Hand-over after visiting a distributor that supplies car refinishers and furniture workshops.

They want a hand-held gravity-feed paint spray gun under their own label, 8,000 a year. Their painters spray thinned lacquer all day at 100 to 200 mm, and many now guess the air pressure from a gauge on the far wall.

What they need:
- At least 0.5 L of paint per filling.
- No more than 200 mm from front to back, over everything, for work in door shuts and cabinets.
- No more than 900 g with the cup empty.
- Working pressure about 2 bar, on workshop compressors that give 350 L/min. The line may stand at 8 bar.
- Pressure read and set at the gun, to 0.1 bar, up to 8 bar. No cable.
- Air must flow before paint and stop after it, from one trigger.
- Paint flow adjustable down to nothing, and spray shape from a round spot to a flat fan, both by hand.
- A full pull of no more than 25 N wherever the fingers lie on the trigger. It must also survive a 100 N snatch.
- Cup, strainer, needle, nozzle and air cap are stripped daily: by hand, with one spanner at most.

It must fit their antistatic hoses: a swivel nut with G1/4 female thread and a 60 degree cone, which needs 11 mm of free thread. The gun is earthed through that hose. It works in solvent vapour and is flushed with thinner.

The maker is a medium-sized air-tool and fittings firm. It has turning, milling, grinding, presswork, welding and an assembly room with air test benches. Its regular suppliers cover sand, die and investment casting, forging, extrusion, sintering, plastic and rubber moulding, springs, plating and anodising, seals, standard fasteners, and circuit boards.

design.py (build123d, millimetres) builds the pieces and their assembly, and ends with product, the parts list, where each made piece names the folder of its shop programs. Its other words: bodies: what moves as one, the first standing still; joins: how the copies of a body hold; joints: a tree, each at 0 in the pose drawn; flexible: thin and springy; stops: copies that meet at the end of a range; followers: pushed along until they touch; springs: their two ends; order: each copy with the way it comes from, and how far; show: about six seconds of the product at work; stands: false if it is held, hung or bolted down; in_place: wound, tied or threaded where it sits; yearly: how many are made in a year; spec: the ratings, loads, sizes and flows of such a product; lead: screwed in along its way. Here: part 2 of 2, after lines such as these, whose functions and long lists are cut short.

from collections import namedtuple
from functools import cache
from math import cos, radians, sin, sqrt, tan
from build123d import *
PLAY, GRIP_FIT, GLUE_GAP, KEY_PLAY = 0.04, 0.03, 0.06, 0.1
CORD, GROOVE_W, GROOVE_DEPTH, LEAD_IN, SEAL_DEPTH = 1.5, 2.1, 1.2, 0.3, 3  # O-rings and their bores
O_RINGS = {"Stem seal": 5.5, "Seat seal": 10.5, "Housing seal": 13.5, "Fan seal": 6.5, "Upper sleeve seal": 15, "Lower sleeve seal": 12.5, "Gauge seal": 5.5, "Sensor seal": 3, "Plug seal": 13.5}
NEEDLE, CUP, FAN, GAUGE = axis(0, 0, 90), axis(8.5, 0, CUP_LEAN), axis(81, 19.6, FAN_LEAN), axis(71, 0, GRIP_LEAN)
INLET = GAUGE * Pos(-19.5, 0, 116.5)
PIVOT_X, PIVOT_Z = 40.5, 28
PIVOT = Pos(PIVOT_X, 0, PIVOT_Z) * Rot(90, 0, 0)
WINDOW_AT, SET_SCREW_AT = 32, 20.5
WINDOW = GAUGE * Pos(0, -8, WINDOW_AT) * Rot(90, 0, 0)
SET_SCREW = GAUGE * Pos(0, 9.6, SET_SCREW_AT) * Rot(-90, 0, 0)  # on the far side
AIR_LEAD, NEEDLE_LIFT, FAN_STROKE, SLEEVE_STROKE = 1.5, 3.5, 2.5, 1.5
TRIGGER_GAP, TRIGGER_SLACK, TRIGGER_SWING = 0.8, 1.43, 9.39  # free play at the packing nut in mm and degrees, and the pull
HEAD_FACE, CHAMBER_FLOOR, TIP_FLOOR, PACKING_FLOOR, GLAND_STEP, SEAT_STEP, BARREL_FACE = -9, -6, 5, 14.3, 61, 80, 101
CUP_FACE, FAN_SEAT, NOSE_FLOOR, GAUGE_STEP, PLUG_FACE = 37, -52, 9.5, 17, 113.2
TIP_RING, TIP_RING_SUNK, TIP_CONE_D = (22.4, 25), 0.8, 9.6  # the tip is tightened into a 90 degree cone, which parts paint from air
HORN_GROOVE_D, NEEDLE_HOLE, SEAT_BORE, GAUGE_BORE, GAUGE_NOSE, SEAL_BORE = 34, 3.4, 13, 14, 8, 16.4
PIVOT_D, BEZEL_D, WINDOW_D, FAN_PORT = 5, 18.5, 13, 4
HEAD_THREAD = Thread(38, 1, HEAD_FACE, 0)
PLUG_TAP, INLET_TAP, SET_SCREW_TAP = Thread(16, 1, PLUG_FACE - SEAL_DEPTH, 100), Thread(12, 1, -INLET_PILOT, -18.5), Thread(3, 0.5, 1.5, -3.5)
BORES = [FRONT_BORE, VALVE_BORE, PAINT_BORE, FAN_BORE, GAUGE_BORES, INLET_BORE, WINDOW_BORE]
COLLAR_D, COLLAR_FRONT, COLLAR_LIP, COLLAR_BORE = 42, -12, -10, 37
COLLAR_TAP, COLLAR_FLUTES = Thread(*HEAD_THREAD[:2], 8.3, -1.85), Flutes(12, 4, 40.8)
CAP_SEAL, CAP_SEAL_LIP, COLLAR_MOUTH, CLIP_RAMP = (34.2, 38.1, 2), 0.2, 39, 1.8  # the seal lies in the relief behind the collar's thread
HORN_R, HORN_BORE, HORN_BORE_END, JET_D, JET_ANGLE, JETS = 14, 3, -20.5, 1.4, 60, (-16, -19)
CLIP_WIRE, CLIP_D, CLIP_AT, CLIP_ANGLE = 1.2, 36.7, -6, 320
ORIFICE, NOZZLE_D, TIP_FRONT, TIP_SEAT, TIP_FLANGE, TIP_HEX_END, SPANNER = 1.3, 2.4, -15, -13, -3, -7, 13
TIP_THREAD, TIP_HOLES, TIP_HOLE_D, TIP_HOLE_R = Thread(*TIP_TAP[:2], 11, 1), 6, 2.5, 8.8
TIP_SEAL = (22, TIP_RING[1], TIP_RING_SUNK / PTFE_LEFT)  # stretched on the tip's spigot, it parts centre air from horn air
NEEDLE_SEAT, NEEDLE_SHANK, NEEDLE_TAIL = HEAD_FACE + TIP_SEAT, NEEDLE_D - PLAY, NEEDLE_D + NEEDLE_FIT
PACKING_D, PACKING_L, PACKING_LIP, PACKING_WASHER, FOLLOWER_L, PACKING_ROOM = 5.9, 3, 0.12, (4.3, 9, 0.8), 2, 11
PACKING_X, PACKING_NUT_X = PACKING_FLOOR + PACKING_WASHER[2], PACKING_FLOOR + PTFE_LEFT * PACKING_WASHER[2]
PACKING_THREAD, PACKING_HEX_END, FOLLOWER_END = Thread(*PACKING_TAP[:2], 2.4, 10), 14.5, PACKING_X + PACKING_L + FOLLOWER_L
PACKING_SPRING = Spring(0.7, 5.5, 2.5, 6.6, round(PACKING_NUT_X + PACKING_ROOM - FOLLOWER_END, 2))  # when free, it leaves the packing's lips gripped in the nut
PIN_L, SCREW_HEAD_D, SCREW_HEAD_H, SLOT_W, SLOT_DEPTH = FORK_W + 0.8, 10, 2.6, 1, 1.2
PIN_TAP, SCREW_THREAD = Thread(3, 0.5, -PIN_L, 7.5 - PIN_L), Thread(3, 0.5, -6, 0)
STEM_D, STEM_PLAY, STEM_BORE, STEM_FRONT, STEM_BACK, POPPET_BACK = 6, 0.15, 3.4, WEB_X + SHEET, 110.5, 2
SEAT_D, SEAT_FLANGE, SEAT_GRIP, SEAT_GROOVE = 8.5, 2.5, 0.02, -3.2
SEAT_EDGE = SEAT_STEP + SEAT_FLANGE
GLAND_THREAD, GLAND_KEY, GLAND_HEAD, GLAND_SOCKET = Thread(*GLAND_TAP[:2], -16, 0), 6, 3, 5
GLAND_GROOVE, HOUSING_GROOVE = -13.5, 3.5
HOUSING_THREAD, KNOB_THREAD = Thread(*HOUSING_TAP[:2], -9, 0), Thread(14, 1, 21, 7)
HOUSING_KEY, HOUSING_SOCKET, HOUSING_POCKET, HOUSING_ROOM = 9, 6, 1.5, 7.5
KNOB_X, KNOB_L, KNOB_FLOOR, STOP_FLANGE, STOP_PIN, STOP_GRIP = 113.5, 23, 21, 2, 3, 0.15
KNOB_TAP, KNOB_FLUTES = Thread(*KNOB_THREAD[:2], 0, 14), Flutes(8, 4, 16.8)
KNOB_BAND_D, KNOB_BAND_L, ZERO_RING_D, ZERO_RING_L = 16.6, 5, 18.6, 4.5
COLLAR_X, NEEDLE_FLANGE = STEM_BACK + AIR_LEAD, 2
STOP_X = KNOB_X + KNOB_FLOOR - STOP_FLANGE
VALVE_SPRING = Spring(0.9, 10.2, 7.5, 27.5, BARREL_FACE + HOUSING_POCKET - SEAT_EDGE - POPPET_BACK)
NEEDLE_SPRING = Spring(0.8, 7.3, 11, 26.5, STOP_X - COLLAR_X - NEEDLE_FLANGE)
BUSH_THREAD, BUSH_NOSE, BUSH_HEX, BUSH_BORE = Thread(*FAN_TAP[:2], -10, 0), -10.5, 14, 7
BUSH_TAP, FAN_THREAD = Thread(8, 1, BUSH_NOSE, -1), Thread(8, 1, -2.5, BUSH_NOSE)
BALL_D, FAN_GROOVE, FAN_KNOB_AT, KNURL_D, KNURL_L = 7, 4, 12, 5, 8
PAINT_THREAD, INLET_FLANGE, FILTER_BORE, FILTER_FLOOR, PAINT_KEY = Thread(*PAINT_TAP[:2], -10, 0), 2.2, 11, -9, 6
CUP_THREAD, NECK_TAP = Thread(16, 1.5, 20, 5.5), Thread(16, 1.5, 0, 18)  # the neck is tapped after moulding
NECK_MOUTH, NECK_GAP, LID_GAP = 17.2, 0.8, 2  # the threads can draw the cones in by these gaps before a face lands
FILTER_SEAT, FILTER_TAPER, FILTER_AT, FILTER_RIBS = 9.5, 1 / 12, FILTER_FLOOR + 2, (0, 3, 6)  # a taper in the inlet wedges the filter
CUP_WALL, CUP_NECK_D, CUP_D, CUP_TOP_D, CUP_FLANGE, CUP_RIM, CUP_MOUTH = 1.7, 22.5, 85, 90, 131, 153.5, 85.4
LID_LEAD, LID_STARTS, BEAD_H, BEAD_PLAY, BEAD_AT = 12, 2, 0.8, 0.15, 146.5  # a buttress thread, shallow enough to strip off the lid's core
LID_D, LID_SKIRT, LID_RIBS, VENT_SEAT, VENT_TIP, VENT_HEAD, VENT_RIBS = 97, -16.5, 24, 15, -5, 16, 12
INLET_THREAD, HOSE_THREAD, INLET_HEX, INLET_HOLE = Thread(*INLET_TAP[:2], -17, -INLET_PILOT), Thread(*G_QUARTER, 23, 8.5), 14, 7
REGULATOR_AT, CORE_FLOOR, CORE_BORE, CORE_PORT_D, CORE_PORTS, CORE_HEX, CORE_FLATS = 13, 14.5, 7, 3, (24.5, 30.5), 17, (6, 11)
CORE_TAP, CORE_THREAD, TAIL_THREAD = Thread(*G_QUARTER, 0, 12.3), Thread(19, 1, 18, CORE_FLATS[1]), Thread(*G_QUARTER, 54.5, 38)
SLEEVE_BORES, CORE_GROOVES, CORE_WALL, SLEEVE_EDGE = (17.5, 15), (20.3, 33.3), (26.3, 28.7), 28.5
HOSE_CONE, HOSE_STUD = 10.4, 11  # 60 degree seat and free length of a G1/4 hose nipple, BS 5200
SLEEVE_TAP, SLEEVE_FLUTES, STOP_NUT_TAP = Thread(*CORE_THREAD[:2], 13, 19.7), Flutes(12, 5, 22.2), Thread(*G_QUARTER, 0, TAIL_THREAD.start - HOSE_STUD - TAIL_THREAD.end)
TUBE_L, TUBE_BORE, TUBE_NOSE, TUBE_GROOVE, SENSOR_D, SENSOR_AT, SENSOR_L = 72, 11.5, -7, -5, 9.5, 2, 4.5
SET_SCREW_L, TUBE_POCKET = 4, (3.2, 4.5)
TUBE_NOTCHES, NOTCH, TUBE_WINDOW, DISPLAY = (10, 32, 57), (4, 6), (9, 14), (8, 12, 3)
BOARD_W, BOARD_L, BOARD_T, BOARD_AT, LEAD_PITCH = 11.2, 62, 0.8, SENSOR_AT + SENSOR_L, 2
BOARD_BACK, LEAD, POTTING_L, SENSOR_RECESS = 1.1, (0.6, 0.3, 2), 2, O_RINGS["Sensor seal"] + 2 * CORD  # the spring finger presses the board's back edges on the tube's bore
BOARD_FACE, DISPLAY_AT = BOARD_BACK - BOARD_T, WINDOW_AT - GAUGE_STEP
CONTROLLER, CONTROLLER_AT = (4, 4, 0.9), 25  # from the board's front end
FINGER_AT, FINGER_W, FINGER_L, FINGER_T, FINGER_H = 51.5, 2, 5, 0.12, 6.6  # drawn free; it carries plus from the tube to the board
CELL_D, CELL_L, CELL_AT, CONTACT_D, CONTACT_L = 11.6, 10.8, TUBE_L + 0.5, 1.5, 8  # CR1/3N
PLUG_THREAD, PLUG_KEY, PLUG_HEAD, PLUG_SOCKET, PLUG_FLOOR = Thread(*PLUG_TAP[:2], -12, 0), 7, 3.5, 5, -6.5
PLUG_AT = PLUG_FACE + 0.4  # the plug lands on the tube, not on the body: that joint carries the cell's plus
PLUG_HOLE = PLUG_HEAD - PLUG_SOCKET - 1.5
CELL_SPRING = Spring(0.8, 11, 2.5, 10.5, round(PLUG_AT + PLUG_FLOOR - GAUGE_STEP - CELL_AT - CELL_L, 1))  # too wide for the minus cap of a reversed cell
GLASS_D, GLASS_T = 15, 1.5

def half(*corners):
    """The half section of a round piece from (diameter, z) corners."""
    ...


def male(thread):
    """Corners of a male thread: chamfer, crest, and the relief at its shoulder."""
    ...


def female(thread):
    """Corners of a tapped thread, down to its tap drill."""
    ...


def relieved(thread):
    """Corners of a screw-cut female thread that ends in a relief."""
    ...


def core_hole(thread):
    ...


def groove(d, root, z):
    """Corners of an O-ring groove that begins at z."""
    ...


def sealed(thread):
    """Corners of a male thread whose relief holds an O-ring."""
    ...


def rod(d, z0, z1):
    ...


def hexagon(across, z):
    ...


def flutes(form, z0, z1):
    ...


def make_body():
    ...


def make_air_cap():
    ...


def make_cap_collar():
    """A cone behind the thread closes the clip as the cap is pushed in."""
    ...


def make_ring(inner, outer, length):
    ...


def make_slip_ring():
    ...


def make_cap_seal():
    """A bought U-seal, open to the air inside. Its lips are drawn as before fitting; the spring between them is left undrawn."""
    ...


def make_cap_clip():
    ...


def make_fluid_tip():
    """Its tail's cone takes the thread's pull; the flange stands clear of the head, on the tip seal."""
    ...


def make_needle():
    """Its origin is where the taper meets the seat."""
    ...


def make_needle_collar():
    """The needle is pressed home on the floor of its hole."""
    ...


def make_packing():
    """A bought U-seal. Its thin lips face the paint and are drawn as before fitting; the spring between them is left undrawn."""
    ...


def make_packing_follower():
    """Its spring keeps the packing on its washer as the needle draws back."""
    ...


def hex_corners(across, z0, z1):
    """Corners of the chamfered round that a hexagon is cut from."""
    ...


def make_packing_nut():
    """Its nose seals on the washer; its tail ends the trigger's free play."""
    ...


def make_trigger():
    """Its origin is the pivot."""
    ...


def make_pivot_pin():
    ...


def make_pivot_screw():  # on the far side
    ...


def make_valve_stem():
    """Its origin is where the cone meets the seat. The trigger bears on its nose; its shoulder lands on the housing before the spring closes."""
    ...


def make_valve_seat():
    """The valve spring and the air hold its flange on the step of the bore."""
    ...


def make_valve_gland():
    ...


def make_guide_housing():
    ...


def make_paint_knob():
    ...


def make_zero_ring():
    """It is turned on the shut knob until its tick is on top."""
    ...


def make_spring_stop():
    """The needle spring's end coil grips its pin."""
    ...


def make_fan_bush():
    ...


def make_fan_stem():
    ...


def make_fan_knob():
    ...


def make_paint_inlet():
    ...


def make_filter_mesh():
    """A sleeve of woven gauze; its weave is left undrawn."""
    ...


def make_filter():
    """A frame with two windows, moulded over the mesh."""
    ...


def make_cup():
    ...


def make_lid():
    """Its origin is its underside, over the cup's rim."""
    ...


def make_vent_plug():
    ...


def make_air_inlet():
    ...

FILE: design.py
def make_marker_ring():
    length = REGULATOR_AT - HOSE_THREAD.end - 0.5
    with BuildPart() as ring:
        revolve(half((13.3, 0), (16.5, 0), (16.5, length, 1), (13.3, length)), Axis.Z)
    return ring.part

def make_regulator_core():
    upper, lower = (d - 0.1 for d in SLEEVE_BORES)
    roots, shut, top = [d - 2 * GROOVE_DEPTH for d in SLEEVE_BORES], SLEEVE_EDGE - SLEEVE_STROKE, CORE_THREAD.d
    edge, cone = SLEEVE_BORES[1] + 2 * LEAD_IN, (HOSE_CONE - CORE_BORE) / 2 / tan(radians(30))
    with BuildPart() as core:
        revolve(half((top - 1.4, 0), (top, 0.7), (top, CORE_THREAD.end), *male(CORE_THREAD)[:0:-1], (upper, CORE_THREAD.start), *groove(upper, roots[0], CORE_GROOVES[0]),
                     (upper, 23), (13, 23), (13, shut - 1), (edge + 0.6, shut - 1), (edge + 0.6, shut - 0.3), (12, shut + (edge - 12) / 2), (12, 32.3), (lower, 32.3),
                     *groove(lower, roots[1], CORE_GROOVES[1]), (lower, TAIL_THREAD.end), *male(TAIL_THREAD)[::-1], (HOSE_CONE, TAIL_THREAD.start), (CORE_BORE, TAIL_THREAD.start - cone),
                     (CORE_BORE, CORE_WALL[1]), (0, CORE_WALL[1]), (0, CORE_WALL[0]), (CORE_BORE, CORE_WALL[0]), (CORE_BORE, CORE_FLOOR), (core_hole(CORE_TAP), CORE_FLOOR), *female(CORE_TAP)[::-1]), Axis.Z)
        add(rod(top + 2, *CORE_FLATS) - extrude(hexagon(CORE_HEX, 0), 20, mode=Mode.PRIVATE), mode=Mode.SUBTRACT)
        with Locations(*[Location((0, 0, z), turn) for z in CORE_PORTS for turn in ((90, 0, 0), (0, 90, 0))]):
            Hole(CORE_PORT_D / 2)
    return core.part


def make_regulator_sleeve():
    top, end = SLEEVE_TAP.start, TAIL_THREAD.end
    led_in = lambda d, z: [(d, z + 2 * LEAD_IN), (d + 2 * LEAD_IN, z)]
    with BuildPart() as sleeve:
        revolve(half((20.6, top), (21.6, top + 0.5), (21.6, 15.5), (23.2, 16.3), (23.2, 21.5), (21.6, 21.5), (21.6, 23.5), (23.2, 23.5), (23.2, 29, 30), (21.6, 34.5), (18.5, end),
                     (SLEEVE_BORES[1], end), *led_in(SLEEVE_BORES[1], SLEEVE_EDGE), (SLEEVE_BORES[0], SLEEVE_EDGE), *led_in(SLEEVE_BORES[0], SLEEVE_TAP.end), *relieved(SLEEVE_TAP)[::-1]), Axis.Z)
        add(flutes(SLEEVE_FLUTES, top, end), mode=Mode.SUBTRACT)
    return sleeve.part


def make_stop_nut():
    with BuildPart() as nut:
        revolve(half(*hex_corners(CORE_HEX, 0, STOP_NUT_TAP.end), *female(STOP_NUT_TAP)[1::-1]), Axis.Z)
        extrude(hexagon(CORE_HEX, 0), 30, both=True, mode=Mode.INTERSECT)
    return nut.part


def make_gauge_tube():
    """The set screw in its pocket keeps the display at the window, and the tube in while the plug is out."""
    d, nose = GAUGE_BORE - 0.2, GAUGE_NOSE - 0.1
    with BuildPart() as tube:
        revolve(half((2, TUBE_NOSE), (nose - 1, TUBE_NOSE), (nose, TUBE_NOSE + 0.7), *groove(nose, GAUGE_NOSE - 2 * GROOVE_DEPTH, TUBE_GROOVE), (nose, 0), (d - 0.8, 0), (d, 0.4), (d, TUBE_L),
                     (TUBE_BORE, TUBE_L), (TUBE_BORE, BOARD_AT), (SENSOR_D, BOARD_AT), (SENSOR_D, SENSOR_AT),
                     (SENSOR_RECESS, SENSOR_AT), (SENSOR_RECESS, SENSOR_AT - GROOVE_DEPTH), (2, SENSOR_AT - GROOVE_DEPTH)), Axis.Z)
        with BuildSketch(Plane.XZ), Locations((0, DISPLAY_AT)):
            RectangleRounded(*TUBE_WINDOW, 1.5)
        extrude(amount=d, mode=Mode.SUBTRACT)
        with BuildSketch(Plane.YZ), Locations(*[(0, z) for z in TUBE_NOTCHES]):
            RectangleRounded(*NOTCH, 1.5)
        extrude(amount=d, mode=Mode.SUBTRACT)
        with BuildSketch(Plane.XZ.offset(SET_SCREW_L - SET_SCREW.position.Y)), Locations((0, SET_SCREW_AT - GAUGE_STEP)):
            RectangleRounded(*TUBE_POCKET, 1.5)
        extrude(amount=-d, mode=Mode.SUBTRACT)
    return tube.part


def make_gauge_board():
    with BuildPart() as board:
        Box(BOARD_W, BOARD_L, BOARD_T, align=(Align.CENTER, Align.MIN, Align.MIN))
    return board.part


def make_pressure_sensor():
    with BuildPart() as sensor:
        add(rod(SENSOR_D - GLUE_GAP, 0, SENSOR_L))
        with Locations((0, BOARD_FACE, SENSOR_L)), GridLocations(LEAD_PITCH, 0, 4, 1):
            Box(*LEAD, align=(Align.CENTER, Align.MAX, Align.MIN))
    return sensor.part


def make_potting():
    """Put in through the tube's first notch while the sensor is pressed on its seal; it holds sensor and board."""
    with BuildPart() as potting:
        add(rod(TUBE_BORE, 0, POTTING_L))
        with Locations((0, BOARD_FACE)):
            Box(BOARD_W, BOARD_T, POTTING_L, align=(Align.CENTER, Align.MIN, Align.MIN), mode=Mode.SUBTRACT)
        add(Pos(0, 0, -SENSOR_L) * make_pressure_sensor(), mode=Mode.SUBTRACT)
    return potting.part


def make_display():
    with BuildPart() as display:
        Box(*DISPLAY, align=(Align.CENTER, Align.CENTER, Align.MIN))
        with Locations((0, DISPLAY[1] / 2)), GridLocations(LEAD_PITCH, 0, 4, 1):
            Box(LEAD[0], LEAD[2], LEAD[1], align=(Align.CENTER, Align.MIN, Align.MIN))
    return display.part


def make_controller():
    with BuildPart() as controller:
        Box(*CONTROLLER, align=(Align.CENTER, Align.CENTER, Align.MIN))
    return controller.part

def make_spring_finger():
    end, foot, crest = FINGER_L / 2, FINGER_T / 2, FINGER_H - FINGER_T / 2
    with BuildPart() as finger:
        with BuildSketch(Plane.YZ):
            with BuildLine():
                FilletPolyline((end, foot), (-end, foot), (-end, 2), (end - 1, crest), (end + 1, crest), radius=0.8)
            trace(line_width=FINGER_T)
        extrude(amount=FINGER_W / 2, both=True)
    return finger.part

def make_gauge_plug():
    top, key = GAUGE_STEP + TUBE_L - PLUG_AT, PLUG_KEY + KEY_PLAY
    with BuildPart() as plug:
        revolve(half((CELL_D + 0.3, top), (GAUGE_BORE - 0.2, top), (GAUGE_BORE - 0.2, PLUG_THREAD.start), *sealed(PLUG_THREAD),
                     (18, 0), (18, PLUG_HEAD, 1), (key, PLUG_HEAD), (key, PLUG_HOLE), (0, PLUG_HOLE), (0, PLUG_FLOOR), (CELL_D + 0.3, PLUG_FLOOR)), Axis.Z)
        extrude(hexagon(key, PLUG_HEAD), -PLUG_SOCKET, mode=Mode.SUBTRACT)
    return plug.part


def make_set_screw():  # ISO 4026
    with BuildPart() as screw:
        add(rod(SET_SCREW_TAP.d, -SET_SCREW_L, 0))
        extrude(hexagon(1.5, 0), -1.5, mode=Mode.SUBTRACT)
    return screw.part


def make_bezel():
    d = BEZEL_D - GLUE_GAP
    with BuildPart() as bezel:
        revolve(half((GLASS_D + 0.1, 0), (d, 0), (d, 4.5, 1), (WINDOW_D + 2.6, 4.5), (WINDOW_D, 2.5), (WINDOW_D, GLASS_T), (GLASS_D + 0.1, GLASS_T)), Axis.Z)
    return bezel.part


def make_spring(spring):
    return make_ring(spring.outer - 2 * spring.wire, spring.outer, spring.fitted)


def make_o_ring(name):
    with BuildPart() as ring:
        Torus((O_RINGS[name] + CORD) / 2, CORD / 2)
    return ring.part


def on(place, z):
    return GUN * place * Pos(0, 0, z)


REGULATOR = INLET * Pos(0, 0, REGULATOR_AT)
GUN = Pos(0, 0, -(REGULATOR * Pos(male(TAIL_THREAD)[0][0] / 2, 0, TAIL_THREAD.start)).position.Z)
CUP_AT = CUP_FACE + INLET_FLANGE + NECK_GAP
BOARD = on(GAUGE, GAUGE_STEP + BOARD_AT) * Rot(90, 0, 0) * Pos(0, 0, -BOARD_BACK)
RING, RELIEF_RING = GROOVE_W / 2, GROOVE_W / 2 - SEAL_DEPTH

if __name__ == "__main__":
    assembly = Compound(children=[
        GUN * make_body(),  # Body-1
        on(NEEDLE, HEAD_FACE) * make_air_cap(),  # Air cap-1
        on(NEEDLE, HEAD_FACE) * Rot(0, 0, 15) * make_cap_collar(),  # Cap collar-1
        on(NEEDLE, HEAD_FACE + COLLAR_LIP) * make_slip_ring(),  # Slip ring-1
        on(NEEDLE, HEAD_FACE + CLIP_AT) * make_cap_clip(),  # Cap clip-1
        on(NEEDLE, HEAD_FACE - CAP_SEAL[2] / 2) * make_cap_seal(),  # Cap seal-1
        on(NEEDLE, HEAD_FACE) * make_fluid_tip(),  # Fluid tip-1
        on(NEEDLE, HEAD_FACE + TIP_RING_SUNK - TIP_SEAL[2]) * make_ring(*TIP_SEAL),  # Tip seal-1
        on(NEEDLE, NEEDLE_SEAT) * make_needle(),  # Needle-1
        on(NEEDLE, COLLAR_X) * make_needle_collar(),  # Needle collar-1
        on(NEEDLE, PACKING_FLOOR) * make_ring(*PACKING_WASHER),  # Packing washer-1
        on(NEEDLE, PACKING_X) * make_packing(),  # Packing-1
        on(NEEDLE, PACKING_X + PACKING_L) * make_packing_follower(),  # Packing follower-1
        on(NEEDLE, FOLLOWER_END) * make_spring(PACKING_SPRING),  # Packing spring-1
        on(NEEDLE, PACKING_NUT_X) * make_packing_nut(),  # Packing nut-1
        GUN * Pos(PIVOT_X, 0, PIVOT_Z) * make_trigger(),  # Trigger-1
        on(PIVOT, PIN_L / 2) * Rot(0, 0, 10) * make_pivot_pin(),  # Pivot pin-1
        on(PIVOT, -PIN_L / 2) * Rot(180, 0, 0) * make_pivot_screw(),  # Pivot screw-1
        on(NEEDLE, SEAT_EDGE) * make_valve_stem(),  # Valve stem-1
        on(NEEDLE, SEAT_STEP) * make_valve_seat(),  # Valve seat-1
        on(NEEDLE, SEAT_STEP + SEAT_GROOVE + RING) * make_o_ring("Seat seal"),  # Seat seal-1
        on(NEEDLE, GLAND_STEP) * make_valve_gland(),  # Valve gland-1
        *[on(NEEDLE, x + RING) * make_o_ring("Stem seal") for x in (GLAND_STEP + GLAND_GROOVE, BARREL_FACE + HOUSING_GROOVE)],  # Stem seal
        on(NEEDLE, SEAT_EDGE + POPPET_BACK) * make_spring(VALVE_SPRING),  # Valve spring-1
        on(NEEDLE, BARREL_FACE) * make_guide_housing(),  # Guide housing-1
        on(NEEDLE, BARREL_FACE + RELIEF_RING) * make_o_ring("Housing seal"),  # Housing seal-1
        on(NEEDLE, COLLAR_X + NEEDLE_FLANGE) * make_spring(NEEDLE_SPRING),  # Needle spring-1
        on(NEEDLE, STOP_X) * make_spring_stop(),  # Spring stop-1
        on(NEEDLE, KNOB_X) * make_paint_knob(),  # Paint knob-1
        on(NEEDLE, KNOB_X + KNOB_BAND_L - ZERO_RING_L) * Rot(0, 0, 180) * make_zero_ring(),  # Zero ring-1
        on(FAN, 0) * Rot(0, 0, 30) * make_fan_bush(),  # Fan bush-1
        on(FAN, 0) * make_fan_stem(),  # Fan stem-1
        on(FAN, FAN_GROOVE + RING) * make_o_ring("Fan seal"),  # Fan seal-1
        on(FAN, FAN_KNOB_AT) * make_fan_knob(),  # Fan knob-1
        on(CUP, CUP_FACE) * make_paint_inlet(),  # Paint inlet-1
        on(CUP, CUP_FACE + FILTER_AT) * make_filter(),  # Filter-1
        on(CUP, CUP_FACE + FILTER_AT) * make_filter_mesh(),  # Filter mesh-1
        on(CUP, CUP_AT) * make_cup(),  # Cup-1
        on(CUP, CUP_AT + CUP_RIM) * make_lid(),  # Lid-1
        on(CUP, CUP_AT + CUP_RIM + VENT_SEAT) * make_vent_plug(),  # Vent plug-1
        on(INLET, 0) * make_air_inlet(),  # Air inlet-1
        on(INLET, HOSE_THREAD.end) * make_marker_ring(),  # Marker ring-1
        on(REGULATOR, CORE_FLOOR - 1) * make_ring(8, 11.5, 1),  # Inlet seal-1
        on(REGULATOR, 0) * make_regulator_core(),  # Regulator core-1
        on(REGULATOR, CORE_GROOVES[0] + RING) * make_o_ring("Upper sleeve seal"),  # Upper sleeve seal-1
        on(REGULATOR, CORE_GROOVES[1] + RING) * make_o_ring("Lower sleeve seal"),  # Lower sleeve seal-1
        on(REGULATOR, 0) * make_regulator_sleeve(),  # Regulator sleeve-1
        on(REGULATOR, TAIL_THREAD.end) * make_stop_nut(),  # Stop nut-1
        on(GAUGE, GAUGE_STEP) * make_gauge_tube(),  # Gauge tube-1
        on(GAUGE, GAUGE_STEP + TUBE_GROOVE + RING) * make_o_ring("Gauge seal"),  # Gauge seal-1
        on(GAUGE, GAUGE_STEP + SENSOR_AT) * make_pressure_sensor(),  # Pressure sensor-1
        on(GAUGE, GAUGE_STEP + SENSOR_AT - GROOVE_DEPTH / 2) * make_o_ring("Sensor seal"),  # Sensor seal-1
        on(GAUGE, GAUGE_STEP + BOARD_AT) * make_potting(),  # Potting-1
        BOARD * make_gauge_board(),  # Gauge board-1
        BOARD * Pos(0, DISPLAY_AT - BOARD_AT, BOARD_T) * make_display(),  # Display-1
        BOARD * Pos(0, CONTROLLER_AT, BOARD_T) * make_controller(),  # Controller-1
        BOARD * Pos(0, FINGER_AT, BOARD_T) * make_spring_finger(),  # Spring finger-1
        on(GAUGE, GAUGE_STEP + CELL_AT) * Pos(0, BOARD_FACE - CONTACT_D / 2) * rod(CONTACT_D, -CONTACT_L, 0),  # Cell contact-1
        on(GAUGE, GAUGE_STEP + CELL_AT) * rod(CELL_D, 0, CELL_L),  # Cell-1
        on(GAUGE, GAUGE_STEP + CELL_AT + CELL_L) * make_spring(CELL_SPRING),  # Cell spring-1
        on(SET_SCREW, 0) * make_set_screw(),  # Set screw-1
        on(GAUGE, PLUG_AT) * make_gauge_plug(),  # Gauge plug-1
        on(GAUGE, PLUG_AT + RELIEF_RING) * make_o_ring("Plug seal"),  # Plug seal-1
        on(WINDOW, 0) * rod(GLASS_D, 0, GLASS_T),  # Window glass-1
        on(WINDOW, 0) * make_bezel(),  # Bezel-1
    ])


def made(folder, material, finish, *threads, **more):
    """threads: (male or female, Thread) along the piece's Z, or with the place of their axis."""
    listed = [{"male": kind is male, "d": t.d, "pitch": t.pitch, "from": (place * Pos(0, 0, t.start)).position, "to": (place * Pos(0, 0, t.end)).position}
              for kind, t, place in [(*thread, Pos())[:3] for thread in threads]]
    return {"folder": folder, "material": material, "finish": finish, **({"threads": listed} if listed else {}), **more}


def at(place, z, x=0):
    return (on(place, z) * Pos(x, 0)).position


def along(place, way=1):
    return Axis(place).direction * way


def put(copy, place, way, travel):
    return {"put": [copy + "-1" * ("-" not in copy and "@" not in copy)], "from": along(place, way), "travel": travel}


def joint(name, kind, moves, place, z, limits=None, **more):
    return {"name": name, "type": kind, "on": "frame", "moves": moves, "at": at(place, z), "axis": along(place), **({"range": limits} if limits else {}), **more}


ALUMINIUM, STAINLESS, BRASS, ACETAL, WIRE = "aluminium 6061-T6", "stainless steel 303", "brass C360", "acetal (POM)", "stainless steel 304"
RED, CREAM = "#b02812 anodised aluminium", "#ece4d0 plastic"
VALVE_STROKE = AIR_LEAD + NEEDLE_LIFT

product = {
    "name": "Gravity-feed paint spray gun",
    "yearly": 8000,
    "pieces": {
        "Body": made("body", ALUMINIUM, RED, (male, HEAD_THREAD, NEEDLE), *[(female, tap, bore.place) for bore in BORES for tap in bore.taps], (female, SET_SCREW_TAP, SET_SCREW)),
        "Air cap": made("air_cap", ALUMINIUM, RED),
        "Cap collar": made("cap_collar", ALUMINIUM, "aluminium", (female, COLLAR_TAP)),
        "Slip ring": made("slip_ring", ACETAL, "white plastic"),
        "Cap clip": made("cap_clip", "stainless spring steel 301", "stainless steel", flexible=True),
        "Fluid tip": made("fluid_tip", STAINLESS, "stainless steel", (male, TIP_THREAD)),
        "Needle": made("needle", STAINLESS, "stainless steel"),
        "Needle collar": made("needle_collar", BRASS, "brass"),
        "Packing follower": made("packing_follower", BRASS, "brass"),
        "Packing spring": made("packing_spring", WIRE, "stainless steel"),
        "Packing nut": made("packing_nut", STAINLESS, "stainless steel", (male, PACKING_THREAD)),
        "Trigger": made("trigger", "stainless steel 304", "stainless steel"),
        "Pivot pin": made("pivot_pin", STAINLESS, "stainless steel", (female, PIN_TAP)),
        "Pivot screw": made("pivot_screw", STAINLESS, "stainless steel", (male, SCREW_THREAD)),
        "Valve stem": made("valve_stem", BRASS, "brass"),
        "Valve seat": made("valve_seat", ACETAL, "white plastic"),
        "Valve gland": made("valve_gland", BRASS, "brass", (male, GLAND_THREAD)),
        "Valve spring": made("valve_spring", WIRE, "stainless steel"),
        "Guide housing": made("guide_housing", BRASS, "nickel", (male, HOUSING_THREAD), (male, KNOB_THREAD)),
        "Needle spring": made("needle_spring", WIRE, "stainless steel"),
        "Spring stop": made("spring_stop", BRASS, "brass"),
        "Paint knob": made("paint_knob", ALUMINIUM, "aluminium", (female, KNOB_TAP)),
        "Zero ring": made("zero_ring", ACETAL, "#b02812 plastic"),
        "Fan bush": made("fan_bush", BRASS, "nickel", (male, BUSH_THREAD), (female, BUSH_TAP)),
        "Fan stem": made("fan_stem", BRASS, "nickel", (male, FAN_THREAD)),
        "Fan knob": made("fan_knob", ALUMINIUM, "aluminium"),
        "Paint inlet": made("paint_inlet", STAINLESS, "stainless steel", (male, PAINT_THREAD), (male, CUP_THREAD)),
        "Filter": made("filter", "PP", "white plastic"),
        "Cup": made("cup", "HDPE", CREAM, (female, NECK_TAP)),
        "Lid": made("lid", "HDPE", CREAM),
        "Vent plug": made("vent_plug", "HDPE", CREAM),
        "Air inlet": made("air_inlet", STAINLESS, "stainless steel", (male, INLET_THREAD), (male, HOSE_THREAD)),
        "Marker ring": made("marker_ring", ACETAL, "#b02812 plastic"),
        "Regulator core": made("regulator_core", BRASS, "nickel", (female, CORE_TAP), (male, CORE_THREAD), (male, TAIL_THREAD)),
        "Regulator sleeve": made("regulator_sleeve", ALUMINIUM, "aluminium", (female, SLEEVE_TAP)),
        "Stop nut": made("stop_nut", BRASS, "nickel", (female, STOP_NUT_TAP)),
        "Gauge tube": made("gauge_tube", ALUMINIUM, "nickel"),
        "Gauge board": made("gauge_board", "FR4", "green plastic"),
        "Cell spring": made("cell_spring", WIRE, "stainless steel"),
        "Gauge plug": made("gauge_plug", ALUMINIUM, "nickel", (male, PLUG_THREAD)),
        "Bezel": made("bezel", ALUMINIUM, "aluminium"),
        **{name: {"bought": f"O-ring {bore} x {CORD} {'FFKM' if name == 'Stem seal' else 'FKM'}", "material": "rubber FKM", "finish": "black rubber"}
           for name, bore in O_RINGS.items()},
        "Tip seal": {"bought": "ptfe washer M22, 22 x 25 x 1", "material": "PTFE", "finish": "white plastic", "flexible": True},
        "Cap seal": {"bought": "spring-energised PTFE face seal 34.2 x 38.1 x 2", "material": "PTFE", "finish": "white plastic", "flexible": True},
        "Filter mesh": {"bought": "woven nylon filter mesh sleeve 6 x 17, 150 um openings", "material": "PA6", "finish": "grey plastic"},
        "Packing": {"bought": "spring-energised PTFE rod seal 3 x 5.9 x 3", "material": "PTFE", "finish": "white plastic", "flexible": True},
        "Packing washer": {"bought": "ptfe washer M4, 4.3 x 9 x 0.8", "material": "PTFE", "finish": "white plastic"},
        "Set screw": {"bought": "ISO4026 M3x4", "material": "stainless steel 304", "finish": "stainless steel"},
        "Inlet seal": {"bought": "flat sealing ring DIN 7603 8 x 11.5 x 1, copper", "material": "copper", "finish": "copper"},
        "Pressure sensor": {"bought": "piezoresistive pressure sensor capsule 9.5 x 4.5, 0 to 10 bar, I2C, 3 V", "material": "stainless steel 316", "finish": "stainless steel", "grams": 2},
        "Display": {"bought": "segment LCD 2 digits, 8 x 12, chip on glass, 4 solder pins, I2C, 3 V", "material": "glass", "finish": "dark grey plastic", "grams": 1},
        "Controller": {"bought": "microcontroller QFN-20, 4 x 4 x 0.9, I2C, 3 V", "material": "epoxy", "finish": "black plastic"},

        "Spring finger": {"bought": "gold-plated SMD spring finger 2 x 5 x 6.6", "material": "phosphor bronze", "finish": "gold", "flexible": True},
        "Potting": {"bought": "epoxy potting resin, thixotropic", "material": "epoxy", "finish": "black plastic"},
        "Cell contact": {"bought": "gold-plated contact pin 1.5 x 8", "material": "brass C360", "finish": "gold"},
        "Cell": {"bought": "lithium cell CR1/3N, 3 V, 0.17 Ah", "material": "stainless steel 304", "finish": "stainless steel", "grams": 3},
        "Window glass": {"bought": "round sight glass 15 x 1.5", "material": "glass", "finish": "clear"}},

    "bodies": {"frame": ["Body-1"], "trigger": ["Trigger-1"], "valve": ["Valve stem-1"], "needle": ["Needle-1", "Needle collar-1"],
               "paint knob": ["Paint knob-1", "Zero ring-1", "Spring stop-1"], "fan": ["Fan stem-1", "Fan knob-1"], "sleeve": ["Regulator sleeve-1"],
               "collar": ["Cap collar-1", "Cap clip-1", "Slip ring-1", "Cap seal-1"], "cap": ["Air cap-1"],
               "lid": ["Lid-1", "Vent plug-1"]},  # the vent plug can also be turned in its seat
    "joins": [["Needle collar-1", "Needle-1", "press"], ["Valve seat-1", "Body-1", "press"], ["Fan knob-1", "Fan stem-1", "press"], ["Filter-1", "Paint inlet-1", "press"],
              ["Vent plug-1", "Lid-1", "press"], ["Tip seal-1", "Fluid tip-1", "press"], ["Zero ring-1", "Paint knob-1", "press"], ["Filter-1", "Filter mesh-1", "overmould"],
              ["Bezel-1", "Body-1", "glue"], ["Window glass-1", "Bezel-1", "glue"], ["Cap clip-1", "Cap collar-1", "snap"],
              *[[copy, "Gauge board-1", "solder"] for copy in ("Pressure sensor-1", "Display-1", "Controller-1", "Spring finger-1", "Cell contact-1")],
              *[["Potting-1", copy, "glue"] for copy in ("Gauge tube-1", "Pressure sensor-1", "Gauge board-1")],
              *[[copy, "Body-1", "glue"] for copy in ("Paint inlet-1", "Air inlet-1", "Valve gland-1", "Fan bush-1", "Set screw-1")],  # anaerobic sealant on the thread
              ["Stop nut-1", "Regulator core-1", "glue"], ["Pivot screw-1", "Pivot pin-1", "glue"]],  # thread lock
    "joints": [
        joint("trigger", "hinge", "trigger", PIVOT, 0, [-TRIGGER_SLACK, TRIGGER_SWING], holds_by="hand"),
        joint("air valve", "slide", "valve", NEEDLE, GLAND_STEP, [0, VALVE_STROKE]),
        joint("needle", "slide", "needle", NEEDLE, PACKING_FLOOR, [0, NEEDLE_LIFT]),
        joint("paint flow", "screw", "paint knob", NEEDLE, KNOB_X, [-360 * NEEDLE_LIFT / KNOB_THREAD.pitch, 360 * (BARREL_FACE + KNOB_THREAD.start - KNOB_X + 0.5) / KNOB_THREAD.pitch],
              pitch=KNOB_THREAD.pitch, comes_out=True, holds_by=["Paint knob-1", "Guide housing-1"]),
        joint("fan width", "screw", "fan", FAN, 0, [-360 * FAN_STROKE / FAN_THREAD.pitch, 0], pitch=FAN_THREAD.pitch, holds_by=["Fan seal-1", "Fan stem-1"]),
        joint("air flow", "screw", "sleeve", REGULATOR, SLEEVE_EDGE, [-360 * SLEEVE_STROKE / CORE_THREAD.pitch, 0], pitch=CORE_THREAD.pitch, holds_by=["Upper sleeve seal-1", "Regulator sleeve-1"]),
        joint("collar", "screw", "collar", NEEDLE, HEAD_FACE, [-360 * COLLAR_TAP.start / HEAD_THREAD.pitch, 0], pitch=HEAD_THREAD.pitch, comes_out=True, holds_by=["Cap collar-1", "Body-1"]),
        joint("fan angle", "hinge", "cap", NEEDLE, HEAD_FACE, on="collar", after={"collar": -90}, holds_by=["Air cap-1", "Fluid tip-1"]),
        joint("lid", "screw", "lid", CUP, CUP_AT + CUP_RIM, [0, 180], pitch=LID_LEAD, comes_out=True, holds_by=["Lid-1", "Cup-1"])],
    "followers": [{"joint": "air valve", "between": ["Valve stem-1", "Trigger-1"], "toward": -1},
                  {"joint": "needle", "between": ["Needle collar-1", "Valve stem-1"], "toward": -1}],
    "stops": [{"joint": "trigger", "at": -TRIGGER_SLACK, "between": ["Trigger-1", "Packing nut-1"]},
              {"joint": "trigger", "at": TRIGGER_SWING, "between": ["Trigger-1", "Valve stem-1"]},  # through stem and needle collar, the spring stop ends the pull
              {"joint": "air valve", "at": 0, "between": ["Valve stem-1", "Valve seat-1"]},
              {"joint": "needle", "at": 0, "between": ["Needle-1", "Fluid tip-1"]},
              {"joint": "needle", "at": NEEDLE_LIFT, "between": ["Needle collar-1", "Spring stop-1"]},
              {"joint": "paint flow", "at": -360 * NEEDLE_LIFT / KNOB_THREAD.pitch, "between": ["Spring stop-1", "Needle collar-1"]},
              {"joint": "fan width", "at": -360 * FAN_STROKE / FAN_THREAD.pitch, "between": ["Fan stem-1", "Body-1"]},
              {"joint": "fan width", "at": 0, "between": ["Fan stem-1", "Fan bush-1"]},
              {"joint": "air flow", "at": -360 * SLEEVE_STROKE / CORE_THREAD.pitch, "between": ["Regulator sleeve-1", "Regulator core-1"]},
              {"joint": "air flow", "at": 0, "between": ["Regulator sleeve-1", "Stop nut-1"]},
              {"joint": "collar", "at": 0, "between": ["Air cap-1", "Fluid tip-1"]},
              {"joint": "lid", "at": 0, "between": ["Lid-1", "Cup-1"]}],
    "springs": [{"copy": "Packing spring-1", "from": ["frame", at(NEEDLE, FOLLOWER_END)], "to": ["frame", at(NEEDLE, PACKING_NUT_X + PACKING_ROOM)]},
                {"copy": "Valve spring-1", "from": ["valve", at(NEEDLE, SEAT_EDGE + POPPET_BACK)], "to": ["frame", at(NEEDLE, BARREL_FACE + HOUSING_POCKET)]},
                {"copy": "Needle spring-1", "from": ["needle", at(NEEDLE, COLLAR_X + NEEDLE_FLANGE)], "to": ["paint knob", at(NEEDLE, STOP_X)]}],
    "order": [
        {"put": ["Body-1"]},
        put("Paint inlet", CUP, 1, 20), put("Air inlet", INLET, 1, 20), put("Window glass", WINDOW, 1, 10), put("Bezel", WINDOW, 1, 10),
        {"group": "gland", "steps": [{"put": ["Valve gland-1"]}, put("Stem seal-1", NEEDLE, -1, 10)]}, put("@gland", NEEDLE, 1, 90),
        {"group": "seat", "steps": [{"put": ["Valve seat-1"]}, put("Seat seal", NEEDLE, -1, 10)]}, put("@seat", NEEDLE, 1, 60),
        {"group": "packing", "steps": [{"put": ["Packing nut-1"]}, put("Packing spring", NEEDLE, -1, 15), put("Packing follower", NEEDLE, -1, 10), put("Packing", NEEDLE, -1, 10)]},
        {"put": ["Packing washer-1"], "path": [[12, 0, 0], [0, -30, 0]]}, {"put": ["@packing"], "path": [[11, 0, 0], [0, -30, 0]]},
        put("Valve stem", NEEDLE, 1, 100), put("Valve spring", NEEDLE, 1, 50),
        {"group": "housing", "steps": [{"put": ["Guide housing-1"]}, put("Stem seal-2", NEEDLE, -1, 15), put("Housing seal", NEEDLE, -1, 15)]}, put("@housing", NEEDLE, 1, 40),
        {"group": "tip", "steps": [{"put": ["Fluid tip-1"]}, put("Tip seal", NEEDLE, 1, 20)]}, put("@tip", NEEDLE, -1, 20),
        {"group": "needle", "steps": [{"put": ["Needle-1"]}, put("Needle collar", NEEDLE, 1, 15)]}, put("@needle", NEEDLE, 1, 160),
        {"group": "spring", "steps": [{"put": ["Spring stop-1"]}, put("Needle spring", NEEDLE, -1, 10)]}, put("@spring", NEEDLE, 1, 25),
        {"group": "knob", "steps": [{"put": ["Paint knob-1"]}, put("Zero ring", NEEDLE, -1, 10)]}, put("@knob", NEEDLE, 1, 25),
        {"group": "fan", "steps": [{"put": ["Fan bush-1"]}, put("Fan seal", FAN, 1, 10), put("Fan stem", FAN, -1, 35), put("Fan knob", FAN, 1, 15)]}, put("@fan", FAN, 1, 60),
        {"put": ["Trigger-1"], "from": [0, 0, -1], "travel": 60}, put("Pivot pin", PIVOT, 1, 30), put("Pivot screw", PIVOT, -1, 10),
        {"group": "board", "steps": [{"put": ["Gauge board-1"]}, put("Controller", WINDOW, 1, 5), put("Spring finger", WINDOW, 1, 5), put("Cell contact", WINDOW, 1, 5),
                                     put("Pressure sensor", GAUGE, -1, 10), put("Display", WINDOW, 1, 5)]},
        {"group": "gauge", "steps": [{"put": ["Gauge tube-1"]}, put("Gauge seal", GAUGE, -1, 10), put("Sensor seal", GAUGE, 1, 80), put("@board", GAUGE, 1, 80), {"put": ["Potting-1"], "in_place": "poured"}]},
        put("@gauge", GAUGE, 1, 115), put("Set screw", SET_SCREW, 1, 8),
        {"group": "plug", "steps": [{"put": ["Gauge plug-1"]}, put("Plug seal", GAUGE, -1, 30), put("Cell spring", GAUGE, -1, 25), put("Cell", GAUGE, -1, 15)]}, put("@plug", GAUGE, 1, 35),
        put("Marker ring", INLET, 1, 20),
        {"group": "regulator", "steps": [{"put": ["Regulator core-1"]}, put("Upper sleeve seal", INLET, 1, 35), put("Lower sleeve seal", INLET, 1, 25),
                                         put("Regulator sleeve", INLET, 1, 45), put("Stop nut", INLET, 1, 20), put("Inlet seal", INLET, -1, 20)]}, put("@regulator", INLET, 1, 20),
        {"group": "cap", "steps": [{"put": ["Air cap-1"]}, {"put": ["Cap clip-1"], "in_place": "opened"}, put("Slip ring", NEEDLE, -1, 20), put("Cap collar", NEEDLE, -1, 35), put("Cap seal", NEEDLE, 1, 15)]},
        put("@cap", NEEDLE, -1, 30),
        {"group": "filter", "steps": [{"put": ["Filter mesh-1"]}, put("Filter", CUP, 1, 30)]}, put("@filter", CUP, 1, 30),
        put("Cup", CUP, 1, 30), {**put("Lid", CUP, 1, 25), "lead": LID_LEAD, "at": at(CUP, 0)}, put("Vent plug", CUP, 1, 15)],
    "show": [{"move": {"trigger": 2.5}, "seconds": 0.7}, {"move": {"trigger": TRIGGER_SWING}, "seconds": 0.8},
             {"move": {"fan width": -720, "air flow": -270}, "seconds": 1.1}, {"move": {"fan width": 0, "air flow": 0}, "seconds": 1}, {"move": {"trigger": 0}, "seconds": 0.6},
             {"move": {"paint flow": -720}, "seconds": 0.8}, {"move": {"trigger": 5.3}, "seconds": 0.5}, {"move": {"trigger": 0}, "seconds": 0.4},
             {"move": {"paint flow": 0}, "seconds": 0.5}],
    "stands": False,  # held in the hand
    "spec": {"size": [None, None, 380], "grams": 800, "volts": 3, "mates": [["Regulator core-1", "G1/4"]],
             "work": [{"drive": "trigger", "by": "finger", "out": "needle", "travel": NEEDLE_LIFT}],
             "loads": [{"joint": "trigger", "newtons": 100}, *[{"in": copy, "bar": 8} for copy in ("Body-1", "Air inlet-1", "Regulator core-1", "Regulator sleeve-1")]],
             "flows": [{"of": "air", "bar": 8, "in": at(REGULATOR, TAIL_THREAD.start - 5), "out": at(NEEDLE, HEAD_FACE + TIP_HEX_END - 1.5, 7),
                        "open": {"trigger": TRIGGER_SWING}, "shut": {"trigger": 0}},
                       {"of": "air", "bar": 8, "in": at(REGULATOR, TAIL_THREAD.start - 5), "out": at(NEEDLE, (HEAD_FACE + CHAMBER_FLOOR) / 2, HORN_R),
                        "open": {"trigger": TRIGGER_SWING}, "shut": {"trigger": TRIGGER_SWING, "fan width": -360 * FAN_STROKE / FAN_THREAD.pitch}},
                       {"of": "paint", "bar": 0.03, "in": at(CUP, CUP_AT + CUP_FLANGE / 2), "out": at(NEEDLE, HEAD_FACE + TIP_FRONT + 0.6),
                        "open": {"trigger": TRIGGER_SWING}, "shut": {"trigger": 0}}]},
}
